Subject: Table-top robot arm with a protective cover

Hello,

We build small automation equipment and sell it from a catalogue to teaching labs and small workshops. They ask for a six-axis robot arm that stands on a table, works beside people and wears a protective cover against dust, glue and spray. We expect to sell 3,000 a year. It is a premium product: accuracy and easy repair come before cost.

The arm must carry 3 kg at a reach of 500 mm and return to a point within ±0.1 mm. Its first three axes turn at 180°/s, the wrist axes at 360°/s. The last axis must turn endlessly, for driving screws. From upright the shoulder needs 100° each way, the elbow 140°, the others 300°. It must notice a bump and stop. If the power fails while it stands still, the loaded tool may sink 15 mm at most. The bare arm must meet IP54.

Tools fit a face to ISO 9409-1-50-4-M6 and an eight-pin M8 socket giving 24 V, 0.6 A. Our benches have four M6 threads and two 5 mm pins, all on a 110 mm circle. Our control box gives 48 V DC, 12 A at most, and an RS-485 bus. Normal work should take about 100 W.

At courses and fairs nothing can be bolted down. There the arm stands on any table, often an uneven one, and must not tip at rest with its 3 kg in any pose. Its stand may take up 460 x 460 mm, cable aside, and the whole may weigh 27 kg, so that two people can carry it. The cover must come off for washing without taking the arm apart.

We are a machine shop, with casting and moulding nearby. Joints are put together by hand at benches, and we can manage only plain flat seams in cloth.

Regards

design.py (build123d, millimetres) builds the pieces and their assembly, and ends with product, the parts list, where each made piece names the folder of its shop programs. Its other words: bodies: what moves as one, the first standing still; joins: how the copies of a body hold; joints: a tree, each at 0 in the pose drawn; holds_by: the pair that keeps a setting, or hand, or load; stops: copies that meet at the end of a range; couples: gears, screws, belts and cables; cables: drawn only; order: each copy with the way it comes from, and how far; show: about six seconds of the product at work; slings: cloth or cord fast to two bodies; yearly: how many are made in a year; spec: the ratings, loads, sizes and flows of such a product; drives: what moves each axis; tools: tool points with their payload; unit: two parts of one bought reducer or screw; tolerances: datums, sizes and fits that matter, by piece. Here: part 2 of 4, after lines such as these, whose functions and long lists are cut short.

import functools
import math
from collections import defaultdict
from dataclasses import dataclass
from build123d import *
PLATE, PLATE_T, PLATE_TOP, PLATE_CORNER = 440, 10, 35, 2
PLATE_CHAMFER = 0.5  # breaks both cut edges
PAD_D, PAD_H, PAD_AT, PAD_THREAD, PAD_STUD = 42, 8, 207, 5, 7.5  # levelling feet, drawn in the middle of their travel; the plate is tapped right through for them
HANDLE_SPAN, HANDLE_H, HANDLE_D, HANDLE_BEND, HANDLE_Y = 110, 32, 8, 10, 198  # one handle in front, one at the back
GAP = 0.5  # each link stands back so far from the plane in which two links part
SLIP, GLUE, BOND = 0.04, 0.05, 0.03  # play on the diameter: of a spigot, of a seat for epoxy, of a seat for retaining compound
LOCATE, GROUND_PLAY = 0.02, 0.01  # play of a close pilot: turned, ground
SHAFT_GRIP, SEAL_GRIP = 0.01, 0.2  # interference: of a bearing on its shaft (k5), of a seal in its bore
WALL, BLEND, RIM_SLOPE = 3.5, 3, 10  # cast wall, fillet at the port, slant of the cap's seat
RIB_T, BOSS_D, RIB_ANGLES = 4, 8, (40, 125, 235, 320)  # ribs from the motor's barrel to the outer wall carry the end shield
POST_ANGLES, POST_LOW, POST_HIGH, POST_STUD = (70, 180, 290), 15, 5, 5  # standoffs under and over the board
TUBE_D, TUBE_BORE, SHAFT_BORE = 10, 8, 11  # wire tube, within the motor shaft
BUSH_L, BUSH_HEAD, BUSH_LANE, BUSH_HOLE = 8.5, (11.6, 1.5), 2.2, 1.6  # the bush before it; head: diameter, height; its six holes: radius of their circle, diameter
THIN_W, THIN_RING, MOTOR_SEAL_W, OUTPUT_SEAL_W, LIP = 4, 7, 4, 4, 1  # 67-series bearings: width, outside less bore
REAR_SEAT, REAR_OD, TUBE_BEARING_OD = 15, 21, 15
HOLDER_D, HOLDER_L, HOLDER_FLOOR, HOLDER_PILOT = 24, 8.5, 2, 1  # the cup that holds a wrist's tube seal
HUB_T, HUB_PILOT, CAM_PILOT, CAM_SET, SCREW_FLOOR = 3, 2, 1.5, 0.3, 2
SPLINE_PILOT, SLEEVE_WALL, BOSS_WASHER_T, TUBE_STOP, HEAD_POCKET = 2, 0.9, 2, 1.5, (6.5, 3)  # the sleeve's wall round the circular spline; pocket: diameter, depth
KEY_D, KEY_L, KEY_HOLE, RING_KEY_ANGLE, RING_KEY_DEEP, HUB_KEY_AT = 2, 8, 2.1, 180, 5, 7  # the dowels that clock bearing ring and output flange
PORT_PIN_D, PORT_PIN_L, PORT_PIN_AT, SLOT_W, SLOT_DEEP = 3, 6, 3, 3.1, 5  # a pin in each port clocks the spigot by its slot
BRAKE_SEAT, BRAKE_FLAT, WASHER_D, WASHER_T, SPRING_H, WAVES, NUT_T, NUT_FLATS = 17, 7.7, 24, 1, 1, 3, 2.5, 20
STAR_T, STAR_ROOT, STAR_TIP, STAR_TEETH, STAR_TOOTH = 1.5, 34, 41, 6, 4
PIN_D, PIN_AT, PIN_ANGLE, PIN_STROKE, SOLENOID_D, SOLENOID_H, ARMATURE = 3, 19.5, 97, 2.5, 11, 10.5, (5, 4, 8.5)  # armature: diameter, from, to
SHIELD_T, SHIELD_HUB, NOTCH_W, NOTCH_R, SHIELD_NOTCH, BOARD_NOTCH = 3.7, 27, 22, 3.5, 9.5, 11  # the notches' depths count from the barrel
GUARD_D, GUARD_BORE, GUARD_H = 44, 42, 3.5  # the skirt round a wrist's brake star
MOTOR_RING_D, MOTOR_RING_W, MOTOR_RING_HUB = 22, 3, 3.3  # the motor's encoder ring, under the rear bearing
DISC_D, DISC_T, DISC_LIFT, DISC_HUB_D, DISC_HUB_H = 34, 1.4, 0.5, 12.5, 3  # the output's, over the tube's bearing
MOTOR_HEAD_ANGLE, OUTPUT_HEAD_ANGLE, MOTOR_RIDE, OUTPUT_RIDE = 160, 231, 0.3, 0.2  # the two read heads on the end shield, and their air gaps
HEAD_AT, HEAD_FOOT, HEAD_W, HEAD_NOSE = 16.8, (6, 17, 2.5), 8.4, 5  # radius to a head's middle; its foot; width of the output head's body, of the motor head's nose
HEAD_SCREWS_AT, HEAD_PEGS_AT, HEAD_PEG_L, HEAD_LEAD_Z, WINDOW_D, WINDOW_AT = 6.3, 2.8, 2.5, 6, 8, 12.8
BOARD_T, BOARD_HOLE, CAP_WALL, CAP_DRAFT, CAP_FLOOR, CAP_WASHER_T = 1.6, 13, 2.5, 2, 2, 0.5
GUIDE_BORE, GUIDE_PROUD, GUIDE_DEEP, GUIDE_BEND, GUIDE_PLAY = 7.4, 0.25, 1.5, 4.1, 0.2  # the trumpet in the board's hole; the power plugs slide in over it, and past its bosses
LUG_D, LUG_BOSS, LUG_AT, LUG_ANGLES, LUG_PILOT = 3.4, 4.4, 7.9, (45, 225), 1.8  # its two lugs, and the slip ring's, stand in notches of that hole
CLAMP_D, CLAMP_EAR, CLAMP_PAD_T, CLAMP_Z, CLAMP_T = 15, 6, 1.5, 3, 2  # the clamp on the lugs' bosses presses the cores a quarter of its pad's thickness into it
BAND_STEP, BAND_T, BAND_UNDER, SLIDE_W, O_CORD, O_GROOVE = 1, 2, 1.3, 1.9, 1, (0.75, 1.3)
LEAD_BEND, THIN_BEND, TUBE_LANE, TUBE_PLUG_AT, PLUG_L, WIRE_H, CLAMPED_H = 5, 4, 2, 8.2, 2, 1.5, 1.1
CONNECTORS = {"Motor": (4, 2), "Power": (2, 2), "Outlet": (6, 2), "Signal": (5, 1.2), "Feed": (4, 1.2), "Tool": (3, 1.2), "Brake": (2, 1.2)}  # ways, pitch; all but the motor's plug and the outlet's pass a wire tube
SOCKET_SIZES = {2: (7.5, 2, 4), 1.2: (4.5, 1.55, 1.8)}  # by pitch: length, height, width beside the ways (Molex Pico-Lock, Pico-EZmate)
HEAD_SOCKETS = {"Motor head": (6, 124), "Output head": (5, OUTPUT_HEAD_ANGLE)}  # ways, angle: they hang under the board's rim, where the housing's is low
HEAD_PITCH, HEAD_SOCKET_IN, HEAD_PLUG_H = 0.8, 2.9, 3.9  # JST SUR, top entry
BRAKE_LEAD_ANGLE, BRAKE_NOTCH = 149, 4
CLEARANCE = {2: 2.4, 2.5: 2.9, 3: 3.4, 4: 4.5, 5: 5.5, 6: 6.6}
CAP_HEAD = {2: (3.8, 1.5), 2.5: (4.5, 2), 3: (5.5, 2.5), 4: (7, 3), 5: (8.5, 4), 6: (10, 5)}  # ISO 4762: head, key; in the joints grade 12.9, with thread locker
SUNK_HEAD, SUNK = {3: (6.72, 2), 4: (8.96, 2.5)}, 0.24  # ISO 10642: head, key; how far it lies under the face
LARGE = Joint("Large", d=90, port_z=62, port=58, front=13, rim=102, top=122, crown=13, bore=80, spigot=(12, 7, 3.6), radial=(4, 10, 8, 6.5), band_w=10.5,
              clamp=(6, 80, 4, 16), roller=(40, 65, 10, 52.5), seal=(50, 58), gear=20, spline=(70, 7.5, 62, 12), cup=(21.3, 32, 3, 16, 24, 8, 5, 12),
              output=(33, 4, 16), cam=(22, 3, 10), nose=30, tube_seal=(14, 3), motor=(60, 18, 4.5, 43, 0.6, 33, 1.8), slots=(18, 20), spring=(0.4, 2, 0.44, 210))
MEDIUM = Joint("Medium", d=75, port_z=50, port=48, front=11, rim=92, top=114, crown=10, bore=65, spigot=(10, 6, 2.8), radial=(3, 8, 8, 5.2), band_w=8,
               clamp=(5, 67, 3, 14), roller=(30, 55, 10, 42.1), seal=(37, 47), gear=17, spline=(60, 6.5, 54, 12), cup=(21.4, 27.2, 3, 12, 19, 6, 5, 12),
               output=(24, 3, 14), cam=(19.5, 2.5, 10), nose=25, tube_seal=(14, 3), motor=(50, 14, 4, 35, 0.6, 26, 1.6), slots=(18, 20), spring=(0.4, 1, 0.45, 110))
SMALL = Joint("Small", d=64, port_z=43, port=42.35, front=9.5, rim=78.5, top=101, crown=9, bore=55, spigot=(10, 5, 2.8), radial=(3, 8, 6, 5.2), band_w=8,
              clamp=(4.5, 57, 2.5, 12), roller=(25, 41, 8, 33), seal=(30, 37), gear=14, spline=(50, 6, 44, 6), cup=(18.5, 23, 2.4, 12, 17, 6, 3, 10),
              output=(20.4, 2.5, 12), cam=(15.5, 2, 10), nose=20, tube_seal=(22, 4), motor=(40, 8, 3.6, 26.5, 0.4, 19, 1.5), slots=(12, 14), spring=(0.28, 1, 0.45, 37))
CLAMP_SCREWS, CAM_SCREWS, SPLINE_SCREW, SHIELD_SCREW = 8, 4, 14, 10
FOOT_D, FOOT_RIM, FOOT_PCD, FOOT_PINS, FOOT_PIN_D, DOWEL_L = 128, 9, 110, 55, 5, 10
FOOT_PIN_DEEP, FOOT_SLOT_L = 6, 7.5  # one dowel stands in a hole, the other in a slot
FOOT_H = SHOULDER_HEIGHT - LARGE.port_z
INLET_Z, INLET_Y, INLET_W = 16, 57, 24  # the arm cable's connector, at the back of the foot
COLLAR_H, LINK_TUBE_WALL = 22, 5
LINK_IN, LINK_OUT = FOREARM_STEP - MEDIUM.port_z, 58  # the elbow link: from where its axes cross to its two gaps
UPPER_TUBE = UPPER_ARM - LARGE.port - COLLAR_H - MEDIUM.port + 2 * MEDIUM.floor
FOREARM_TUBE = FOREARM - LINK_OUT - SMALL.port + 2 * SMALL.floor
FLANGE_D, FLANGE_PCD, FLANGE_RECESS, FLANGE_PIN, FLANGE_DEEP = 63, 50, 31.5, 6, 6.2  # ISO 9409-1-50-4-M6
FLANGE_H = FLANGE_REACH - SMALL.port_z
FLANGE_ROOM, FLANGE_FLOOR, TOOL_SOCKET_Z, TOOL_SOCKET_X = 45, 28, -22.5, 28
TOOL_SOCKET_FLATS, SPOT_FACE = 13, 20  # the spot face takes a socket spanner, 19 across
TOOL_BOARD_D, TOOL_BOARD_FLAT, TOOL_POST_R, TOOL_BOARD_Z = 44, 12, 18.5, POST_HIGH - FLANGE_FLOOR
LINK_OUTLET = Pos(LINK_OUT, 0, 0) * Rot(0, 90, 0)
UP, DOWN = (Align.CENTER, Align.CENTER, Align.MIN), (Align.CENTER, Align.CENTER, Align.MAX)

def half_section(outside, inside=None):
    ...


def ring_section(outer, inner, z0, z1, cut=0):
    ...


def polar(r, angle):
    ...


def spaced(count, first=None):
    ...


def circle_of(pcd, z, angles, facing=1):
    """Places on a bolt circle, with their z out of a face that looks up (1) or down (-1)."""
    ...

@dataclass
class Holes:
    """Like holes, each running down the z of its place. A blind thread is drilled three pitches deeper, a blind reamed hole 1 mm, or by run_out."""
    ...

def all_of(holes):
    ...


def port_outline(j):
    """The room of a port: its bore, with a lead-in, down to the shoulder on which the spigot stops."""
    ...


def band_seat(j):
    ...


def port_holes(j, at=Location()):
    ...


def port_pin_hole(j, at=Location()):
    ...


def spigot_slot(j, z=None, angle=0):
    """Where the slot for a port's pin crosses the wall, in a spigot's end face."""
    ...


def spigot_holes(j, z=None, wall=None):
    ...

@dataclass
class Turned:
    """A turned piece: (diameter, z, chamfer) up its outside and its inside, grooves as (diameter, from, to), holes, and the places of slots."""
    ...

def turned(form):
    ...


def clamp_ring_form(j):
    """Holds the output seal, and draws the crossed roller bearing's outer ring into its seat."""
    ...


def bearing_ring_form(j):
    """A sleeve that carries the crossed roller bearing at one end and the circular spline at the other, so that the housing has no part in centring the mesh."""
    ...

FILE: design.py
def boss_circle(j, z, facing=-1):
    return circle_of(j.cup[4], z, spaced(j.cup[5]), facing)


def output_circle(j, z):
    return circle_of(j.output[0], z, spaced(j.cup[5], 0), -1)


def output_flange_form(j):
    """Its spigot enters the next link's port; its screws clamp the crossed roller bearing's inner ring on the hub plate."""
    pcd, m, _ = j.output
    spigot, hollow, disc, pilot, end, heads = j.bore - SLIP, j.bore - 2 * j.spigot[1], -GAP - j.spigot[2], j.roller[0] - LOCATE, j.z_roller + HUB_PILOT, pcd + CAP_HEAD[m][0] + 1.5
    return Turned([(spigot, -j.floor, 0.5), (spigot, -GAP, 0.3), (j.seal[0], -GAP), (j.seal[0], j.z_roller, 0.3), (pilot, j.z_roller), (pilot, end, 0.3)],
                  [(hollow, -j.floor, 0.5), (hollow, disc), (heads, disc), (heads, -SCREW_FLOOR), (TUBE_D, -SCREW_FLOOR, 0.3), (TUBE_D, end, 0.4)],
                  [Holes(output_circle(j, -SCREW_FLOOR), CLEARANCE[m], end + SCREW_FLOOR, through=True),
                   Holes(circle_of(2 * HUB_KEY_AT, -SCREW_FLOOR, [0], -1), KEY_HOLE, end + SCREW_FLOOR, through=True), spigot_holes(j)], slots=[spigot_slot(j)])


def hub_plate_form(j):
    """Pressed into the inner ring from behind; its pilot, ground with that seat, centres the flexspline."""
    end, hub, collar, pilot = j.z_heads - 0.5, j.roller[0] + SHAFT_GRIP, j.roller[3] - 3.5, j.cup[3] - GROUND_PLAY
    return Turned([(hub, j.z_plate, 0.3), (hub, j.z_hub), (collar, j.z_hub), (collar, j.z_hub + 2, 0.3), (j.cup[1], j.z_hub + 2), (j.cup[1], j.z_boss), (pilot, j.z_boss), (pilot, end, 0.3)],
                  [(TUBE_BORE, j.z_plate, 0.3), (TUBE_BORE, j.z_tube), (TUBE_D, j.z_tube), (TUBE_D, end, 0.3)],
                  [Holes(boss_circle(j, j.z_plate), j.cup[6], j.z_boss - j.z_plate, "tapped", through=True),
                   Holes(output_circle(j, j.z_plate), j.output[1], j.output[2] - SCREW_FLOOR - j.z_plate + 1.1, "tapped"),
                   Holes(circle_of(2 * HUB_KEY_AT, j.z_plate, [0], -1), KEY_D + LOCATE, KEY_L / 2, "reamed")])  # the dowel is bonded in, since the flange's hole is open behind it


def boss_washer_form(j):
    """Spreads the force of the screws that hold the flexspline's boss on the hub plate."""
    bore = j.cup[3] + 0.2
    return Turned([(j.cup[1], j.z_washer, 0.4), (j.cup[1], j.z_heads)], [(bore, j.z_washer, 0.3), (bore, j.z_heads)],
                  [Holes(boss_circle(j, j.z_washer), CLEARANCE[j.cup[6]], BOSS_WASHER_T, through=True)])


def wire_tube_form(j):
    """Bonded in the hub plate, it turns with the output, and takes the harness and the output's angle through the motor shaft."""
    body, seat, step, end = TUBE_D - BOND, TUBE_D + SHAFT_GRIP, j.z_encoder - THIN_W - 0.5, j.z_encoder + DISC_HUB_H
    return Turned([(body, j.z_tube, 0.3), (body, step), (seat, step), (seat, end, 0.3)], [(TUBE_BORE, j.z_tube, 0.3), (TUBE_BORE, end, 0.3)])


def cam_circle(j, z):
    return circle_of(j.cam[0], z, spaced(CAM_SCREWS), -1)


def motor_shaft_form(j):
    """The end of its brake seat is threaded M17 x 1 for the nut that sets the brake."""
    shoulder, collar, rotor = j.z_bearing + THIN_W, max(j.nose, j.motor[5]) + 2.4, j.motor[5] - BOND
    front, rear, seal = j.nose + SHAFT_GRIP, REAR_SEAT + SHAFT_GRIP, j.tube_seal[0]
    mouth = [(SHAFT_BORE, j.z_nose, 0.3)] if j.has_holder else [(seal, j.z_nose, 0.3), (seal, j.z_tube_seal), (SHAFT_BORE, j.z_tube_seal, 0.3)]
    return Turned([(j.track, j.z_nose, 0.4), (j.track, j.z_bearing - LIP), (front, j.z_bearing), (front, shoulder), (j.nose + 2.4, shoulder), (collar, shoulder + 1.5), (collar, j.z_stack - 2),
                   (rotor, j.z_stack - 2), (rotor, j.z_brake, 0.3), (BRAKE_SEAT, j.z_brake), (BRAKE_SEAT, j.z_ring, 0.3), (rear, j.z_ring), (rear, j.z_tail, 0.3)],
                  [*mouth, (SHAFT_BORE, j.z_tail, 0.3)],
                  [Holes(cam_circle(j, j.z_nose), j.cam[1], j.z_cam_screws + j.cam[2] - j.z_nose + 0.8, "tapped")])


def seal_holder_form():
    """A cup for the tube seal, centred in a wrist's wave generator and clamped on it, over flange sealant, by that one's screws."""
    j, outside = SMALL, HOLDER_D - LOCATE
    seal, back = j.tube_seal[0], j.z_holder + HOLDER_L
    return Turned([(outside, j.z_holder, 0.3), (outside, back, 0.3)],
                  [(seal, j.z_holder, 0.3), (seal, j.z_tube_seal), (seal - 2, j.z_tube_seal), (seal - 2, j.z_cam_screws), (SHAFT_BORE, j.z_cam_screws), (SHAFT_BORE, back)],
                  [Holes(cam_circle(j, j.z_cam_screws), CLEARANCE[j.cam[1]], HOLDER_FLOOR, through=True)])


def head_place(j, angle):
    """The middle of a read head's foot, with x outward."""
    return Rot(0, 0, angle) * Pos(HEAD_AT, 0, j.z_shield)


def head_screws(j, z=0):
    return [head_place(j, angle) * Pos(0, side * HEAD_SCREWS_AT, z) for angle in (MOTOR_HEAD_ANGLE, OUTPUT_HEAD_ANGLE) for side in (-1, 1)]


def end_shield_form(j):
    """Carries the rear bearing, the wire tube's bearing and both read heads, so that neither the motor's turning nor a load on cap or board moves a ring against its head;
    also the brake's solenoid and the board's standoffs. It is bonded on the rear bearing where the shaft sets that, and comes off again when warmed."""
    rim, room, seat, guide, top = j.rear_bore - SLIP, WASHER_D + 0.5, REAR_OD + BOND, TUBE_BEARING_OD + BOND, j.z_encoder - 0.4
    outside = [(rim, j.z_deck, 0.4), (rim, j.z_shield, 0.3), (SHIELD_HUB, j.z_shield), (SHIELD_HUB, top, 0.3)]
    inside = [(room, j.z_deck), (room, j.z_rear + 0.2), (seat, j.z_rear + 0.2, 0.3), (seat, j.z_tail + 0.3), (guide - 1.4, j.z_tail + 0.3), (guide - 1.4, j.z_guide), (guide, j.z_guide), (guide, top, 0.3)]
    if j.guard_h:  # a skirt keeps the motor's leads and the harness off the star's teeth
        outside[:0] = [(GUARD_D, j.z_deck - j.guard_h, 0.4), (GUARD_D, j.z_deck)]
        inside[:0] = [(GUARD_BORE, j.z_deck - j.guard_h, 0.3), (GUARD_BORE, j.z_deck)]
    return Turned(outside, inside,
                  [Holes(circle_of(2 * j.rib_r, j.z_shield, RIB_ANGLES), CLEARANCE[3], SHIELD_T, through=True),
                   Holes(circle_of(2 * j.post_r, j.z_shield, POST_ANGLES), 2.5, SHIELD_T, "tapped", through=True),
                   Holes(circle_of(2 * PIN_AT, j.z_shield, [PIN_ANGLE]), 6, SHIELD_T, "tapped", through=True),
                   Holes(head_screws(j), 2, SHIELD_T, "tapped", through=True),
                   Holes([head_place(j, OUTPUT_HEAD_ANGLE) * Pos(0, side * HEAD_PEGS_AT) for side in (-1, 1)], KEY_D, SHIELD_T, "reamed", through=True)])


def shield_windows(j):
    """The floors of the cuts from the front: through the hub for the motor head's nose, and through the skirt for the brake's pin."""
    return [Pos(*polar(WINDOW_AT, MOTOR_HEAD_ANGLE), j.z_rear), *([Pos(*polar(PIN_AT, PIN_ANGLE), j.z_deck)] if j.guard_h else [])]


def cable_notch(j, z, depth):
    """The notch by which harness and motor lead pass the end shield and the board."""
    face = Face.make_rect(2 * depth, NOTCH_W, Plane((j.d / 2, 0, z)))
    return face.fillet_2d(NOTCH_R, face.vertices())


@functools.cache
def make_end_shield(j):
    disc = turned(end_shield_form(j))
    with BuildPart() as shield:
        add(disc)
        extrude(cable_notch(j, j.z_deck, SHIELD_NOTCH), SHIELD_T, mode=Mode.SUBTRACT)
        with Locations(*shield_windows(j)):
            Cylinder(WINDOW_D / 2, j.z_rear - j.z_deck, align=DOWN, mode=Mode.SUBTRACT)
    return shield.part


def slide_ring_form(j):
    """PTFE: it sits on the port beside the band, and leaves a slit of 0.1 to the next joint's clamp ring."""
    start = -GAP - 1
    return Turned([(j.d, start), (j.d, start + SLIDE_W)], [(j.step_d + 0.2, start), (j.step_d + 0.2, start + SLIDE_W)])


@functools.cache
def make_clamp_ring(j):
    return turned(clamp_ring_form(j))


@functools.cache
def make_bearing_ring(j):
    return turned(bearing_ring_form(j))


@functools.cache
def make_output_flange(j):
    return turned(output_flange_form(j))


@functools.cache
def make_hub_plate(j):
    return turned(hub_plate_form(j))


@functools.cache
def make_boss_washer(j):
    return turned(boss_washer_form(j))


@functools.cache
def make_wire_tube(j):
    return turned(wire_tube_form(j))


@functools.cache
def make_motor_shaft(j):
    round_shaft = turned(motor_shaft_form(j))
    with BuildPart() as shaft:
        add(round_shaft)
        with Locations((BRAKE_FLAT, 0, j.z_brake)):
            Box(BRAKE_SEAT, BRAKE_SEAT, j.z_ring - j.z_brake, align=(Align.MIN, Align.CENTER, Align.MIN), mode=Mode.SUBTRACT)  # keys the friction washers
    return shaft.part


@functools.cache
def make_seal_holder():
    return turned(seal_holder_form())


@functools.cache
def make_slide_ring(j):
    return turned(slide_ring_form(j))


@functools.cache
def make_band(j):
    """Rubber, made under size and stretched over a port's screws."""
    with BuildPart() as band:
        revolve(ring_section(j.band_d, j.band_d - 2 * BAND_T, 0, j.band_w), Axis.Z)
    return band.part


@functools.cache
def make_brake_star():
    """The solenoid's pin falls between its teeth when the power is off. The nut is set on the bench, with thread locker, until the star slips between its washers
    at 0.8, 0.43 and 0.14 N m: more than twice what arm and payload ask of the shaft, and less than the gear bears."""
    with BuildPart() as star:
        with BuildSketch() as flat:
            Circle(STAR_ROOT / 2)
            with PolarLocations(STAR_TIP / 2, STAR_TEETH):
                Rectangle(STAR_TIP / 4, STAR_TOOTH, align=(Align.MAX, Align.CENTER))
            fillet(flat.vertices(), 0.8)
            Circle(BRAKE_SEAT / 2 + 0.1, mode=Mode.SUBTRACT)
        extrude(amount=STAR_T)
    return star.part


@functools.cache
def make_friction_washer():
    """Keyed by the shaft's flat, so that only the star slips, and neither spring nor nut is turned."""
    with BuildSketch() as hole:
        Circle(BRAKE_SEAT / 2 + 0.1)
        split(bisect_by=Plane.YZ.offset(BRAKE_FLAT + 0.05), keep=Keep.BOTTOM)
    with BuildPart() as washer:
        with BuildSketch():
            Circle(WASHER_D / 2)
            add(hole.sketch, mode=Mode.SUBTRACT)
        extrude(amount=WASHER_T)
    return washer.part


LUGS = [polar(LUG_AT, angle) for angle in LUG_ANGLES]


def lug_corners(sketch):
    """Where the outlines round the bosses cross the clamp's rim."""
    return sketch.vertices().filter_by(lambda v: abs(v.Y) > 1 and math.isclose(math.hypot(v.X, v.Y), CLAMP_D / 2, abs_tol=0.01))


@functools.cache
def make_cable_guide():
    """Stands still with the board, over the wire tube's turning mouth and narrower than that, so that the cores bend on it and touch neither steel nor laminate."""
    bore, body = GUIDE_BORE / 2, (BOARD_HOLE - GUIDE_PLAY) / 2
    with BuildPart() as guide:
        with BuildSketch():
            Circle(body)
            SlotCenterToCenter(2 * LUG_AT, LUG_D, rotation=LUG_ANGLES[0])
        extrude(amount=-GUIDE_DEEP)
        chamfer(guide.edges().group_by(Axis.Z)[0], 0.3)
        Cylinder(body, GUIDE_PROUD, align=UP)
        with BuildSketch(Plane.XZ):
            with BuildLine():
                Polyline((body - 0.1, GUIDE_PROUD), (0, GUIDE_PROUD), (0, -GUIDE_DEEP), (bore, -GUIDE_DEEP))
                RadiusArc((bore, -GUIDE_DEEP), (body - 0.1, GUIDE_PROUD), GUIDE_BEND)
            make_face()
        revolve(axis=Axis.Z, mode=Mode.SUBTRACT)
        with Locations(*LUGS):
            Cone(LUG_BOSS / 2, LUG_BOSS / 2 - 0.05, CLAMP_Z, align=UP)
            Hole(LUG_PILOT / 2)
    return guide.part


@functools.cache
def make_cable_clamp():
    """Screwed down on the guide's bosses, it takes the cores' twist and pull before they reach the plugs."""
    with BuildPart() as clamp:
        with BuildSketch() as flat:
            Circle(CLAMP_D / 2)
            with Locations(*LUGS):
                Circle(CLAMP_EAR / 2)
            fillet(lug_corners(flat), 1)
            with Locations(*LUGS):
                Circle(CLEARANCE[2] / 2, mode=Mode.SUBTRACT)
        extrude(amount=CLAMP_T)
    return clamp.part


@functools.cache
def make_clamp_pad():
    """Self-adhesive, under the clamp."""
    with BuildPart() as pad:
        with BuildSketch() as flat:
            Circle(CLAMP_D / 2)
            with Locations(*LUGS):
                Circle(LUG_BOSS / 2 + GUIDE_PLAY, mode=Mode.SUBTRACT)
            fillet(lug_corners(flat), 0.5)
        extrude(amount=CLAMP_PAD_T)
    return pad.part


@functools.cache
def make_drive_board(j):
    with BuildPart() as board:
        with BuildSketch():
            Circle(j.board_d / 2)
            Circle(BOARD_HOLE / 2, mode=Mode.SUBTRACT)
            SlotCenterToCenter(2 * LUG_AT, LUG_D + GUIDE_PLAY, rotation=LUG_ANGLES[0], mode=Mode.SUBTRACT)
            with Locations(*(polar(j.post_r, a) for a in POST_ANGLES)):
                Circle(2.7 / 2, mode=Mode.SUBTRACT)
            add(cable_notch(j, 0, BOARD_NOTCH), mode=Mode.SUBTRACT)
            with Locations(polar(j.board_d / 2, BRAKE_LEAD_ANGLE)):
                SlotOverall(2 * BRAKE_NOTCH, BRAKE_NOTCH, rotation=BRAKE_LEAD_ANGLE, mode=Mode.SUBTRACT)  # for the brake's lead
        extrude(amount=BOARD_T)
    return board.part


# ---------------------------------------------------------------- links
def foot_outline(stock=0):
    top = FOOT_H - GAP + stock
    return [(FOOT_D, -stock), (FOOT_D - 1, FOOT_RIM), (104, FOOT_RIM + 8), (96, 30), (LARGE.d + 2, 48), (LARGE.d - 0.4, top)]


def foot_hollow():
    """The cast room, narrowest under the port's shoulder."""
    return [(92, -5), (88, 20), (80, 45), (LARGE.bore - 6, FOOT_H - LARGE.floor - 4), (LARGE.bore - 4, FOOT_H + 5)]


def foot_outside(stock=0):
    with BuildPart() as foot:
        revolve(half_section(foot_outline(stock)), Axis.Z)
        fillet(foot.edges().filter_by(GeomType.CIRCLE).sort_by(Axis.Z)[2:5], 12)
        with BuildSketch(Plane.XY.offset(4)):
            with Locations((0, INLET_Y - 9 + 1)):
                RectangleRounded(INLET_W + 2, 20, 3)
        extrude(amount=INLET_Z + INLET_W / 2 - 4, taper=2)  # pad for the connector
    return foot.part


INLET_PLACE = Pos(0, INLET_Y, INLET_Z) * Rot(-90, 0, 0)


def foot_holes():
    return {"bolts": Holes(circle_of(FOOT_PCD, 40, spaced(4)), CLEARANCE[6], 40, through=True, counterbore=(12, 40 - FOOT_RIM)),
            "dowel": Holes(circle_of(2 * FOOT_PINS, 0, [0], -1), FOOT_PIN_D, FOOT_PIN_DEEP, "reamed"),
            "inlet": Holes([INLET_PLACE * Pos(0, 0, 8)], 16, 26, "tapped", through=True, counterbore=(21, 8)),
            "port": port_holes(LARGE, Pos(0, 0, FOOT_H)), "pin": port_pin_hole(LARGE, Pos(0, 0, FOOT_H))}


def make_foot():
    outside, port = foot_outside(), Pos(0, 0, FOOT_H)
    with BuildPart() as foot:
        add(outside)
        revolve([half_section(foot_hollow()), port * half_section(port_outline(LARGE)), port * band_seat(LARGE)], Axis.Z, mode=Mode.SUBTRACT)
        add(all_of(foot_holes().values()), mode=Mode.SUBTRACT)
        with BuildSketch():
            with Locations((-FOOT_PINS, 0)):
                SlotOverall(FOOT_SLOT_L, FOOT_PIN_D + SLIP)
        extrude(amount=FOOT_PIN_DEEP, mode=Mode.SUBTRACT)
    return foot.part


def collar_form():
    """From the shoulder's port down to the upper tube."""
    big, small, top = LARGE, MEDIUM, COLLAR_H - GAP
    spigot, hollow = big.bore - SLIP, big.bore - 2 * big.spigot[1]
    return Turned([(spigot, -big.floor, 0.5), (spigot, 0), (big.d - 1, 0, 0.3), (big.d - 1, 3), (small.d, top - small.step_w), (small.step_d, top - small.step_w), (small.step_d, top)],
                  [(hollow, -big.floor, 0.5), (hollow, -2), (small.bore - 6, 5), (small.bore - 6, COLLAR_H - small.floor), (small.bore, COLLAR_H - small.floor), (small.bore, top, 0.5)],
                  [spigot_holes(big), port_holes(small, Pos(0, 0, COLLAR_H)), port_pin_hole(small, Pos(0, 0, COLLAR_H))], slots=[spigot_slot(big)])


def make_collar():
    return turned(collar_form())


def link_tube_form(j, length, far_slot):
    """A drawn tube, turned over its ends to enter two ports."""
    end, bore, near = j.bore - SLIP, j.bore - 2 * LINK_TUBE_WALL, j.floor - j.radial[3]
    return Turned([(end, 0, 0.5), (end, length, 0.5)], [(bore, 0, 0.5), (bore, length, 0.5)], [spigot_holes(j, z, LINK_TUBE_WALL) for z in (near, length - near)],
                  slots=[spigot_slot(j, 0), spigot_slot(j, length, far_slot)])


def upper_tube_form():
    return link_tube_form(MEDIUM, UPPER_TUBE, 0)


def forearm_tube_form():
    return link_tube_form(SMALL, FOREARM_TUBE, 180)


def make_upper_tube():
    return turned(upper_tube_form())


def make_forearm_tube():
    return turned(forearm_tube_form())


def link_body(wall=0, past=0):
    """The elbow link's outside, or the room within its wall: a barrel with a round heel, and a tapering branch."""
    r, inlet, outlet = MEDIUM.d / 2 - wall, LINK_IN - GAP + past, LINK_OUT - GAP + past
    with BuildPart() as body:
        with BuildSketch(Plane.XZ):
            with BuildLine():
                Polyline((0, -r), (0, inlet), (r, inlet), (r, 0))
                RadiusArc((r, 0), (0, -r), r)
            make_face()
        revolve(axis=Axis.Z)
        branch = [(2 * r - 4, 0), (SMALL.d - 2 * wall - 0.4, LINK_OUT - 14), (SMALL.d - 2 * wall - 0.4, outlet)]
        revolve(Plane.YZ * half_section(branch), Axis.X)
    return body.part


def link_hollow(past=5):
    """The cast room, drawn in under both ports' shoulders."""
    room = link_body(WALL + 0.5, past)
    with BuildPart() as hollow:
        add(room)
        for j, place in LINK_PORTS:
            neck = half_section([(j.d, -j.floor - 7), (j.d, past + 1)], [(j.d - 2 * WALL, -j.floor - 7), (j.bore - 5, -j.floor - 2), (j.bore - 5, past + 1)])
            revolve(place * neck, Axis(place.position, Plane(place).z_dir), mode=Mode.SUBTRACT)
    return hollow.part


LINK_PORTS = ((MEDIUM, Pos(0, 0, LINK_IN)), (SMALL, LINK_OUTLET))


def make_elbow_link():
    outside, hollow = link_body(), link_hollow()
    with BuildPart() as link:
        add(outside)
        add(hollow, mode=Mode.SUBTRACT)
        for j, place in LINK_PORTS:
            revolve([place * half_section(port_outline(j)), place * band_seat(j)], Axis(place.position, Plane(place).z_dir), mode=Mode.SUBTRACT)
            add(all_of([port_holes(j, place), port_pin_hole(j, place)]), mode=Mode.SUBTRACT)
    return link.part


TOOL_SOCKET = Pos(TOOL_SOCKET_X, 0, TOOL_SOCKET_Z) * Rot(0, 90, 0)
TOOL_POSTS = (90, 270)


def tool_flange_form():
    """Tool face to ISO 9409-1-50-4-M6; z = 0 at the gap of axis 6."""
    j, face = SMALL, -FLANGE_H
    return Turned([(FLANGE_D, face, 0.5), (FLANGE_D, -GAP - j.step_w), (j.step_d, -GAP - j.step_w), (j.step_d, -GAP, 0.3)],
                  [(FLANGE_RECESS, face, 0.5), (FLANGE_RECESS, face + FLANGE_DEEP), (0, face + FLANGE_DEEP), (0, -FLANGE_FLOOR), (FLANGE_ROOM, -FLANGE_FLOOR), (FLANGE_ROOM, -j.floor, 0.3), (j.bore, -j.floor), (j.bore, -GAP, 0.5)],
                  [Holes(circle_of(FLANGE_PCD, face, spaced(4), -1), 6, 8, "tapped", run_out=2), Holes(circle_of(FLANGE_PCD, face, [180], -1), FLANGE_PIN, FLANGE_DEEP, "reamed"),
                   Holes(circle_of(2 * TOOL_POST_R, -FLANGE_FLOOR, TOOL_POSTS), 2.5, POST_STUD + 1.3, "tapped"),
                   Holes([TOOL_SOCKET * Pos(0, 0, 4)], 10, 11, "tapped", through=True, counterbore=(SPOT_FACE, 4)), port_holes(j), port_pin_hole(j)])


def make_tool_flange():
    return turned(tool_flange_form())


def make_tool_board():
    with BuildPart() as board:
        with BuildSketch():
            Circle(TOOL_BOARD_D / 2)
            split(bisect_by=Plane.YZ.offset(TOOL_BOARD_FLAT), keep=Keep.BOTTOM)
            with Locations(*(polar(TOOL_POST_R, a) for a in TOOL_POSTS)):
                Circle(2.7 / 2, mode=Mode.SUBTRACT)
        extrude(amount=BOARD_T)
    return board.part


# ---------------------------------------------------------------- stand
PADS = [(x * PAD_AT, y * PAD_AT) for x in (-1, 1) for y in (-1, 1)]


def plate_holes():
    under = lambda spots: [Pos(x, y, 0) * Rot(0, 180, 0) for x, y in spots]
    return {"foot": Holes(circle_of(FOOT_PCD, PLATE_T, spaced(4)), 6, PLATE_T, "tapped", through=True),
            "pins": Holes(circle_of(2 * FOOT_PINS, PLATE_T, (0, 180)), FOOT_PIN_D, DOWEL_L / 2, "reamed", run_out=0),
            "pads": Holes(under(PADS), PAD_THREAD, PLATE_T, "tapped", through=True),
            "handle": Holes(under([(x * HANDLE_SPAN / 2, y * HANDLE_Y) for x in (-1, 1) for y in (-1, 1)]), CLEARANCE[4], PLATE_T, through=True)}


def make_base_plate():
    with BuildPart() as plate:
        with BuildSketch():
            RectangleRounded(PLATE, PLATE, PLATE_CORNER)
        extrude(amount=PLATE_T)
        chamfer(plate.edges().filter_by(Plane.XY), PLATE_CHAMFER)
        add(all_of(plate_holes().values()), mode=Mode.SUBTRACT)
    return plate.part


def handle_holes():
    return Holes(circle_of(HANDLE_SPAN, 0, (0, 180), -1), 4, 12, "tapped")


def make_handle():
    half = HANDLE_SPAN / 2
    with BuildPart() as handle:
        with BuildLine() as path:
            FilletPolyline((-half, 0, 0), (-half, 0, HANDLE_H), (half, 0, HANDLE_H), (half, 0, 0), radius=HANDLE_BEND)
        with BuildSketch():
            with Locations((-half, 0)):
                Circle(HANDLE_D / 2)
        sweep(path=path.line)
        add(handle_holes().solids(), mode=Mode.SUBTRACT)
    return handle.part


# ---------------------------------------------------------------- bought pieces
def plain_ring(outer, inner, z0, z1, cut=0):
    with BuildPart() as ring:
        revolve(ring_section(outer, inner, z0, z1, cut), Axis.Z)
    return ring.part


@functools.cache
def make_cap_screw(m, length):
    """ISO 4762."""
    head, key = CAP_HEAD[m]
    with BuildPart() as screw:
        revolve(half_section([(m, -length, 0.12 * m), (m, 0), (head, 0), (head, m, 0.1 * m)]), Axis.Z)
        with BuildSketch(Plane.XY.offset(m)):
            RegularPolygon(key / 2, 6, major_radius=False)
        extrude(amount=-0.55 * m, mode=Mode.SUBTRACT)
    return screw.part


@functools.cache
def make_countersunk_screw(m, length):
    """ISO 10642."""
    head, key = SUNK_HEAD[m]
    with BuildPart() as screw:
        revolve(half_section([(m, -length, 0.1 * m), (m, (m - head) / 2), (head, 0)]), Axis.Z)
        with BuildSketch():
            RegularPolygon(key / 2, 6, major_radius=False)
        extrude(amount=-0.44 * m, mode=Mode.SUBTRACT)
    return screw.part


@functools.cache
def make_sealing_washer():
    """Captive under the head of each cap's screw."""
    return plain_ring(5, 2.5, 0, CAP_WASHER_T)


@functools.cache
def make_dowel(d, length):
    """ISO 2338."""
    with BuildPart() as dowel:
        revolve(half_section([(d, 0, d / 10), (d, length, d / 10)]), Axis.Z)
    return dowel.part


@functools.cache
def make_tapping_screw():
    """ISO 7049, ST2.2 x 6.5."""
    with BuildPart() as screw:
        revolve(half_section([(0.4, -6.5), (2.2, -4.74), (2.2, 0), (4.2, 0), (4.2, 1.06), (2.8, 1.83)]), Axis.Z)
        with BuildSketch(Plane.XY.offset(1.83)):
            for angle in (0, 90):
                Rectangle(1.9, 0.5, rotation=angle)
        extrude(amount=-0.98, mode=Mode.SUBTRACT)
    return screw.part


def standoff_thread(length):
    return min(6, length - 1)


@functools.cache
def make_standoff(length):
    """M2.5, male and female, 5 across flats."""
    with BuildPart() as standoff:
        with BuildSketch():
            RegularPolygon(2.5, 6, major_radius=False, rotation=30)
        extrude(amount=length)
        revolve(half_section([(2.5, -POST_STUD, 0.3), (2.5, 0)]), Axis.Z)
        with Locations((0, 0, length)):
            Cylinder(1.25, standoff_thread(length), align=DOWN, mode=Mode.SUBTRACT)
    return standoff.part

@functools.cache
def make_ball_ring(bore, outside, width, which):
    """The "inner" or the "outer" ring of a sealed ball bearing."""
    wall = 0.35 * (outside - bore) if outside - bore < 7 else 2.4
    with BuildPart() as ring:
        if which == "inner":
            revolve(half_section([(bore + wall, 0), (bore + wall, width)], [(bore, 0, 0.2), (bore, width, 0.2)]), Axis.Z)
        else:
            shield = [(outside - wall, 0), (outside - wall, 0.3), (bore + wall + 0.2, 0.3), (bore + wall + 0.2, width - 0.3), (outside - wall, width - 0.3), (outside - wall, width)]
            revolve(half_section([(outside, 0, 0.2), (outside, width, 0.2)], shield), Axis.Z)
    return ring.part


@functools.cache
def make_roller_ring(j, which):
    """The "inner" or the "outer" ring of a crossed roller bearing; the rollers are the ridge on the inner one."""
    bore, outside, width, pitch = j.roller
    z0, z1, mid, half = j.z_roller, j.z_hub, j.z_roller + width / 2, 0.27 * width
    track = lambda d: [(d, z0), (d, mid - half), (d + 2 * half, mid), (d, mid + half), (d, z1)]
    with BuildPart() as ring:
        if which == "inner":
            revolve(half_section(track(pitch - 0.3), [(bore, z0, 0.4), (bore, z1, 0.4)]), Axis.Z)
        else:
            revolve(half_section([(outside, z0, 0.4), (outside, z1, 0.4)], track(pitch + 0.3)), Axis.Z)
    return ring.part


@functools.cache
def make_lip_seal(shaft, outside, width):
    share = min((outside - shaft) / THIN_RING, 1)
    heel, root, case = shaft + 1.6 * share, shaft + 3 * share, outside - 1.2 * share
    with BuildPart() as seal:
        revolve(half_section([(outside + SEAL_GRIP, 0, 0.3), (outside + SEAL_GRIP, width, 0.3)], [(heel, 0), (shaft, width - 1), (heel, width - 0.5), (root, 1), (case, 1), (case, width)]), Axis.Z)
    return seal.part


def o_ring_bore(j):
    return j.gear_room - 2 * O_GROOVE[0]


@functools.cache
def make_o_ring(j):
    with BuildPart() as ring:
        Torus(o_ring_bore(j) / 2 + O_CORD / 2, O_CORD / 2)
    return ring.part


@functools.cache
def make_circular_spline(j):
    """The fine teeth of the strain wave set are drawn as smooth faces."""
    with BuildPart() as ring:
        revolve(ring_section(j.spline[0], 1.002 * j.pitch_d, j.z_spline, j.z_web, 0.5), Axis.Z)
        with PolarLocations(j.spline[2] / 2, j.spline[3], 180 / j.spline[3]):
            Cylinder(1.75, j.z_web, align=UP, mode=Mode.SUBTRACT)
    return ring.part


@functools.cache
def make_flexspline(j):
    d, t, low, boss = 0.993 * j.pitch_d, 0.012 * j.pitch_d, j.z_boss, j.cup[1]
    with BuildPart() as cup:
        revolve(half_section([(boss, low), (boss, low + t / 2), (d - 8 * t, low + t / 2), (d - t, low + 4 * t), (d - t, j.z_spline - t), (d, j.z_spline), (d, j.z_web)],
                             [(j.cup[3], low, 0.3), (j.cup[3], j.z_washer), (boss, j.z_washer), (boss, low + 1.5 * t), (d - 9 * t, low + 1.5 * t), (d - 3 * t, low + 4.5 * t), (d - 3 * t, j.z_web)]), Axis.Z)
        with PolarLocations(j.cup[4] / 2, j.cup[5], 180 / j.cup[5]):
            Cylinder(CLEARANCE[j.cup[6]] / 2, j.z_washer, align=UP, mode=Mode.SUBTRACT)
    return cup.part


@functools.cache
def make_wave_generator(j):
    """Hollow, to be bolted to the motor shaft's end; the groove is where its thin bearing's balls run."""
    back, balls = j.z_web - CAM_SET, 0.82 * j.pitch_d
    front = [(HOLDER_D, j.z_spline, 0.3), (HOLDER_D, j.z_spline + HOLDER_PILOT), (SHAFT_BORE, j.z_spline + HOLDER_PILOT)] if j.has_holder else [(SHAFT_BORE, j.z_spline)]
    with BuildPart() as cam:
        revolve(half_section([(0.95 * j.pitch_d, j.z_spline, 0.4), (0.95 * j.pitch_d, back)], [*front, (SHAFT_BORE, j.z_nose), (j.track, j.z_nose), (j.track, back, 0.3)]), Axis.Z)
        revolve([ring_section(balls + 2, balls - 2, z, z + 1) for z in (j.z_spline, back - 1)], Axis.Z, mode=Mode.SUBTRACT)
        with PolarLocations(j.cam[0] / 2, CAM_SCREWS, 180 / CAM_SCREWS):
            Cylinder(j.cam[1] / 2 + 0.1, j.z_nose, align=UP, mode=Mode.SUBTRACT)
    return cam.part


@functools.cache
def make_stator(j):
    outside, stack, _, bore = j.motor[:4]
    with BuildPart() as stator:
        revolve(ring_section(outside, bore, j.z_stack, j.z_barrel), Axis.Z)
        with Locations((0, 0, j.z_stack)), PolarLocations(bore / 2, j.slots[0]):
            Box(2.4, 1.2, stack, align=UP, mode=Mode.SUBTRACT)
    return stator.part


@functools.cache
def make_windings(j):
    outside, _, tall, bore, _, _, rim = j.motor
    outer, inner, low, high = outside - 2 * rim, bore + 2.6, j.z_stack - tall, j.z_barrel + tall
    with BuildPart() as windings:
        revolve([half_section([(outer, low, 1), (outer, j.z_stack)], [(inner, low, 1), (inner, j.z_stack)]), half_section([(outer, j.z_barrel), (outer, high, 1)], [(inner, j.z_barrel), (inner, high, 1)])], Axis.Z)
        with Locations((0, 0, low), (0, 0, high)), PolarLocations((outer + inner) / 4, j.slots[0]):
            Box((outer - inner) / 2 + 2, 0.8, 1.5 * tall, mode=Mode.SUBTRACT)
    return windings.part


@functools.cache
def make_rotor(j):
    _, stack, _, bore, air, seat, _ = j.motor
    with BuildPart() as rotor:
        revolve(half_section([(bore - 2 * air, j.z_stack - 2), (bore - 2 * air, j.z_barrel + 2)], [(seat, j.z_stack - 2, 0.3), (seat, j.z_barrel + 2)]), Axis.Z)
        with Locations((0, 0, j.z_stack - 2)), PolarLocations(bore / 2 - air, j.slots[1]):
            Box(3.6, 0.5, stack + 4, align=UP, mode=Mode.SUBTRACT)
    return rotor.part


def wave_edge(radius, waves, rise):
    return Edge.make_spline([(*polar(radius, a), rise * (1 + math.cos(math.radians(waves * a))) / 2) for a in range(0, 360, 10)], periodic=True)


@functools.cache
def make_wave_spring(j):
    """Drawn at its free height, into the two washers that it presses; nested turns are drawn as one"""
    sheet, turns, squeeze, _ = j.spring
    with BuildPart() as spring:
        extrude(Face.make_surface_from_curves(*(wave_edge(d / 2, WAVES, SPRING_H + squeeze - turns * sheet) for d in (BRAKE_SEAT + 0.2, WASHER_D))), amount=turns * sheet, dir=(0, 0, 1))
    return spring.part


@functools.cache
def make_brake_nut():
    with BuildPart() as nut:
        with BuildSketch():
            RegularPolygon(NUT_FLATS / 2, 6, major_radius=False)
            Circle(BRAKE_SEAT / 2, mode=Mode.SUBTRACT)
        extrude(amount=NUT_T)
    return nut.part


@functools.cache
def make_solenoid():
    """Tubular, with an M6 nose; its spring is inside."""
    (d, low, high), nose = ARMATURE, 0.3 - SHIELD_T
    room = [(PIN_D + 0.1, nose), (PIN_D + 0.1, low - PIN_STROKE), (d + 0.1, low - PIN_STROKE), (d + 0.1, high), (0, high), (0, SOLENOID_H)]
    with BuildPart() as body:
        revolve(half_section([(6, nose, 0.4), (6, 0), (SOLENOID_D, 0), (SOLENOID_D, SOLENOID_H, 0.5)], room), Axis.Z)
    return body.part


@functools.cache
def make_brake_pin():
    """Drawn in, as with the power on; without it, the pin falls between the star's teeth."""
    d, low, high = ARMATURE
    with BuildPart() as pin:
        revolve(half_section([(PIN_D, -SHIELD_T, 0.3), (PIN_D, low), (d, low), (d, high)]), Axis.Z)
    return pin.part


@functools.cache
def make_cable_bush():
    """Rubber, slit to each hole. It is closed round the cores and pressed into the output flange, where it grips them, clear of hub plate and wire tube; spare holes are plugged."""
    (head, height), body = BUSH_HEAD, TUBE_D + 2 * SEAL_GRIP
    with BuildPart() as bush:
        revolve(half_section([(head, -height, 0.3), (head, 0), (body, 0), (body, BUSH_L, 0.6)]), Axis.Z)
        with PolarLocations(BUSH_LANE, 6, 30):
            Hole(BUSH_HOLE / 2)
    return bush.part


@functools.cache
def make_motor_encoder_ring():
    """With as many poles as the rotor, so that the angle which its head reads is the commutation's. Its steel hub is bonded to the shaft, and is the shoulder of the rear bearing's inner ring."""
    bore = REAR_SEAT + SHAFT_GRIP + BOND
    with BuildPart() as ring:
        revolve(half_section([(MOTOR_RING_D, 0, 0.2), (MOTOR_RING_D, MOTOR_RING_W, 0.2), (BRAKE_SEAT, MOTOR_RING_W), (BRAKE_SEAT, MOTOR_RING_HUB)], [(bore, 0, 0.3), (bore, MOTOR_RING_HUB)]), Axis.Z)
    return ring.part


@functools.cache
def make_encoder_disc():
    """Steel, with an absolute magnetic track underneath; its hub stops on the inner ring of the tube's bearing."""
    back = DISC_LIFT + DISC_T
    with BuildPart() as disc:
        revolve(half_section([(TUBE_D + 1.6, 0), (TUBE_D + 1.6, DISC_LIFT), (DISC_D, DISC_LIFT), (DISC_D, back), (DISC_HUB_D, back), (DISC_HUB_D, DISC_HUB_H, 0.3)], [(TUBE_D, 0, 0.3), (TUBE_D, DISC_HUB_H)]), Axis.Z)
    return disc.part


def head_foot():
    with BuildPart() as foot:
        Box(*HEAD_FOOT, align=UP)
        with GridLocations(0, 2 * HEAD_SCREWS_AT, 1, 2):
            Hole(1.1)
    return foot.part


@functools.cache
def make_motor_read_head():
    """Its nose reaches through the end shield's hub to the ring's rim."""
    foot, reach = head_foot(), HEAD_AT - MOTOR_RING_D / 2 - MOTOR_RIDE
    with BuildPart() as head:
        add(foot)
        Box(reach, HEAD_NOSE, HEAD_FOOT[2], align=(Align.MAX, Align.CENTER, Align.MIN))
    return head.part


@functools.cache
def make_output_read_head():
    """Located by two pegs, under the disc's track."""
    foot, height = head_foot(), SMALL.z_encoder + DISC_LIFT - OUTPUT_RIDE - SMALL.z_shield
    with BuildPart() as head:
        add(foot)
        Box(HEAD_FOOT[0], HEAD_W, height, align=UP)
        with GridLocations(0, 2 * HEAD_PEGS_AT, 1, 2):
            Cylinder((KEY_D - GROUND_PLAY) / 2, HEAD_PEG_L, align=DOWN)
        chamfer(head.edges().group_by(Axis.Z)[0], 0.3)
    return head.part


@functools.cache
def make_head_connector(kind):
    """A socket that hangs under the board, with its keyed plug; the wires come in from below."""
    width = HEAD_SOCKETS[kind][0] * HEAD_PITCH
    with BuildPart() as pair:
        Box(2.2, width + 2.2, 2.7, align=DOWN)
        Box(1.6, width + 1.2, HEAD_PLUG_H, align=DOWN)
        Box(1.4, HEAD_PITCH, HEAD_PLUG_H, align=(Align.MAX, Align.MIN, Align.MAX))  # key
    return pair.part


@functools.cache
def make_connector(kind):
    """A board socket with its keyed, latching plug; the wires come in at the origin, along x."""
    ways, pitch = CONNECTORS[kind]
    length, height, beside = SOCKET_SIZES[pitch]
    with BuildPart() as pair:
        with Locations((PLUG_L, 0, 0)):
            Box(length, ways * pitch + beside, height, align=(Align.MIN, Align.CENTER, Align.MIN))
        with Locations((0, 0, 0.3)):
            Box(PLUG_L + 1, ways * pitch + beside - 1.4, 2 * WIRE_H - 0.6, align=(Align.MIN, Align.CENTER, Align.MIN))
        with Locations((PLUG_L + 1, pitch / 2, height)):
            Box(2, pitch, 0.5, align=(Align.MIN, Align.CENTER, Align.MIN))  # latch and key
    return pair.part


SLIP_RING_D, SLIP_RING_L = 7, 18


def make_slip_ring_case():
    """A four-way capsule. Two hard lugs stand in the notches of the board's hole and keep it from turning; its rubber collar only centres it, and the board can be lifted off over both."""
    collar = BOARD_HOLE + 0.1
    with BuildPart() as case:
        revolve(half_section([(SLIP_RING_D, -12), (SLIP_RING_D, -BOARD_T), (collar, -BOARD_T, 0.3), (collar, 0, 0.3), (SLIP_RING_D, 0), (SLIP_RING_D, 2 * WIRE_H, 0.4)]), Axis.Z)
        with BuildSketch():
            SlotCenterToCenter(2 * LUG_AT, LUG_D, rotation=LUG_ANGLES[0])
        extrude(amount=-BOARD_T)
    return case.part


def make_slip_ring_rotor():
    return plain_ring(TUBE_BORE - GLUE, 0, -SLIP_RING_L, -12.1, 0.3)


def panel_socket(thread, tail, flange, proud, room, deep):
    with BuildPart() as socket:
        revolve(half_section([(thread, -tail, 0.4), (thread, 0), (flange, 0), (flange, proud, 0.4)], [(0, -tail), (0, proud - deep), (room, proud - deep), (room, proud)]), Axis.Z)
    return socket.part


def make_tool_socket():
    """M8, eight pins, screwed in by its hexagon onto its O-ring."""
    shell = panel_socket(10, 10, TOOL_SOCKET_FLATS - 1, 3, 8, 7)
    with BuildPart() as socket:
        add(shell)
        with BuildSketch():
            RegularPolygon(TOOL_SOCKET_FLATS / 2, 6, major_radius=False)
            Circle(4, mode=Mode.SUBTRACT)
        extrude(amount=3)
        with BuildSketch(Plane.XY.offset(-4)):
            Circle(2.7)
            with PolarLocations(1.7, 7), Locations((0, 0)):
                Circle(0.35, mode=Mode.SUBTRACT)
            Circle(0.35, mode=Mode.SUBTRACT)
        extrude(amount=6.5)
    return socket.part


def make_inlet_socket():
    """M12 hybrid: two contacts for power, and four for bus, enable line and brake line."""
    return panel_socket(16, 15, 19, 4, 12, 10)


ARM_PLUG_L = 36


def make_arm_plug():
    with BuildPart() as plug:
        revolve(half_section([(12, -5, 0.5), (12, 4), (15, 4, 0.5), (15, 14, 0.5), (14, 14), (14, 26), (10.5, ARM_PLUG_L)]), Axis.Z)
    return plug.part


BOX_PLUG_D = 26


def make_box_plug():
    """The arm cable's other end, which goes into the control box."""
    with BuildPart() as plug:
        revolve(half_section([(11, 0), (20, 14), (BOX_PLUG_D, 16), (BOX_PLUG_D, 52, 1), (20, 52), (20, 60, 0.5)]), Axis.Z)
    return plug.part


@functools.cache
def make_levelling_foot():
    under = PLATE_TOP - PLATE_T
    with BuildPart() as foot:
        revolve(half_section([(PAD_D, 0, 0.8), (PAD_D, PAD_H - 2), (14, PAD_H + 4), (PAD_THREAD, PAD_H + 4), (PAD_THREAD, under + PAD_STUD, 0.5)]), Axis.Z)
        fillet(foot.edges().filter_by(GeomType.CIRCLE).filter_by(lambda e: abs(e.center().Z - PAD_H + 2) < 0.01), 3)
        with BuildSketch(Plane.XY.offset(PAD_H + 4), Plane.XY.offset(under - 4)):
            RegularPolygon(4, 6, major_radius=False)
        extrude(amount=4)  # the hexagon that sets it, and its lock nut
    return foot.part


# ---------------------------------------------------------------- what goes where
AXES = ("base", "shoulder", "elbow", "wrist 1", "wrist 2", "wrist 3")
LINKS = ("frame", "base link", "upper arm", "forearm", "wrist 1 link", "wrist 2 link", "flange")
SENSE = (1, -1, -1, 1, -1, 1)  # the way in which each axis counts, along its housing's z
CARRIES_HOUSING = [LINKS[k + 1 if k < 2 else k] for k in range(6)]  # the two large housings turn, and their outputs stand
CARRIES_OUTPUT = [LINKS[k if k < 2 else k + 1] for k in range(6)]
PLACES, BODIES, JOINS = defaultdict(list), defaultdict(list), []
FRONT, BACK = -1, 1


def fit(piece, body, *places):
    """Gives a body copies of a piece, and returns their names."""
    names = [f"{piece}-{len(PLACES[piece]) + n + 1}" for n in range(len(places))]
    PLACES[piece] += places
    BODIES[body] += names
    return names


def join(how, first, *others):
    JOINS.extend([first[0], other[0], how] for other in others)


def point(place, x=0, y=0, z=0):
    return [round(c, 4) for c in (place * Pos(x, y, z)).position]


def way(place, x=0, y=0, z=1):
    plane = Plane(place)
    return [round(c, 6) for c in (plane.x_dir * x + plane.y_dir * y + plane.z_dir * z).normalized()]


def put(copies, place, side=BACK, travel=30):
    """A step of the assembly, along the z of a place."""
    return {"put": copies, "from": way(place, z=side), "travel": travel}


def group(name, first, *steps):
    return {"group": name, "steps": [{"put": first}, *steps]}


def cap_screws(m, length, body, place, seats):
    return fit(f"Cap screw M{m}x{length}", body, *(place * seat for seat in seats))


@dataclass(frozen=True)
class Socket:
    """A connector on a board. Its lead stands upright at a point, bends over toward a heading, and runs on straight into the plug."""

    kind: str
    riser: tuple
    heading: float
    run: float = 1
    bend: float = LEAD_BEND
    height: float = WIRE_H

    place = property(lambda s: Pos(*s.riser, BOARD_T) * Rot(0, 0, s.heading) * Pos(s.bend + s.run, 0, 0))


def board_sockets(j):
    """On top of the board: those round the wire tube, those at the notch for the leads from the port and the motor, and the brake's. One that a joint doesn't use has a blank plug."""
    at_tube = lambda kind, angle, further=0: Socket(kind, polar(TUBE_LANE, angle), angle, TUBE_PLUG_AT + further - TUBE_LANE - LEAD_BEND, height=CLAMPED_H)
    at_notch = lambda kind, y, *more: Socket(kind, (math.sqrt(j.way_r ** 2 - y * y), y), *more)
    sockets = {"tube power": at_tube("Power", 180), "tube signal": at_tube("Signal", 110), "port power": at_notch("Power", 1.9, 180), "port signal": at_notch("Signal", 7.2, 138),
               "motor": at_notch("Motor", -5.8, 201, 5.5), "brake": Socket("Brake", polar((j.board_d - BRAKE_NOTCH) / 2, BRAKE_LEAD_ANGLE), BRAKE_LEAD_ANGLE + 180, 0, THIN_BEND)}
    if j is LARGE:  # the fused outlet has a pin count of its own, so that no other plug fits it, and its plug fits nowhere else
        sockets |= {"tube second power": at_tube("Power", 0), "port power": at_notch("Outlet", 5.8, 180, 3), "port signal": at_notch("Signal", 8.5, 138, 11)}
    if j is SMALL:
        sockets |= {"tool feed": at_tube("Feed", 64, 1.6)}
    return sockets


def head_socket_place(j, kind):
    """On the board's underside, with x outward."""
    return Rot(0, 0, HEAD_SOCKETS[kind][1]) * Pos(j.board_d / 2 - HEAD_SOCKET_IN, 0)


TOOL_SOCKETS = {"feed": Socket("Feed", (0, 0), 180), "inputs": Socket("Signal", (6, 10), 180), "outputs": Socket("Tool", (6, -10), 180)}


def fit_sockets(sockets, board, body, place):
    copies = [fit(f"{socket.kind} connector", body, place * socket.place) for socket in sockets.values()]
    join("solder", board, *copies)
    return [copy for one in copies for copy in one]


def pin_port(j, place, holder, body):
    """The step that presses a port's pin in, to just under the band's seat."""
    seat = port_pin_hole(j, place).places[0]
    pin = fit("Port pin", body, seat * Pos(0, 0, -PORT_PIN_L - 0.2))
    join("press", holder, pin)
    return put(pin, seat, BACK, PORT_PIN_L + 3)
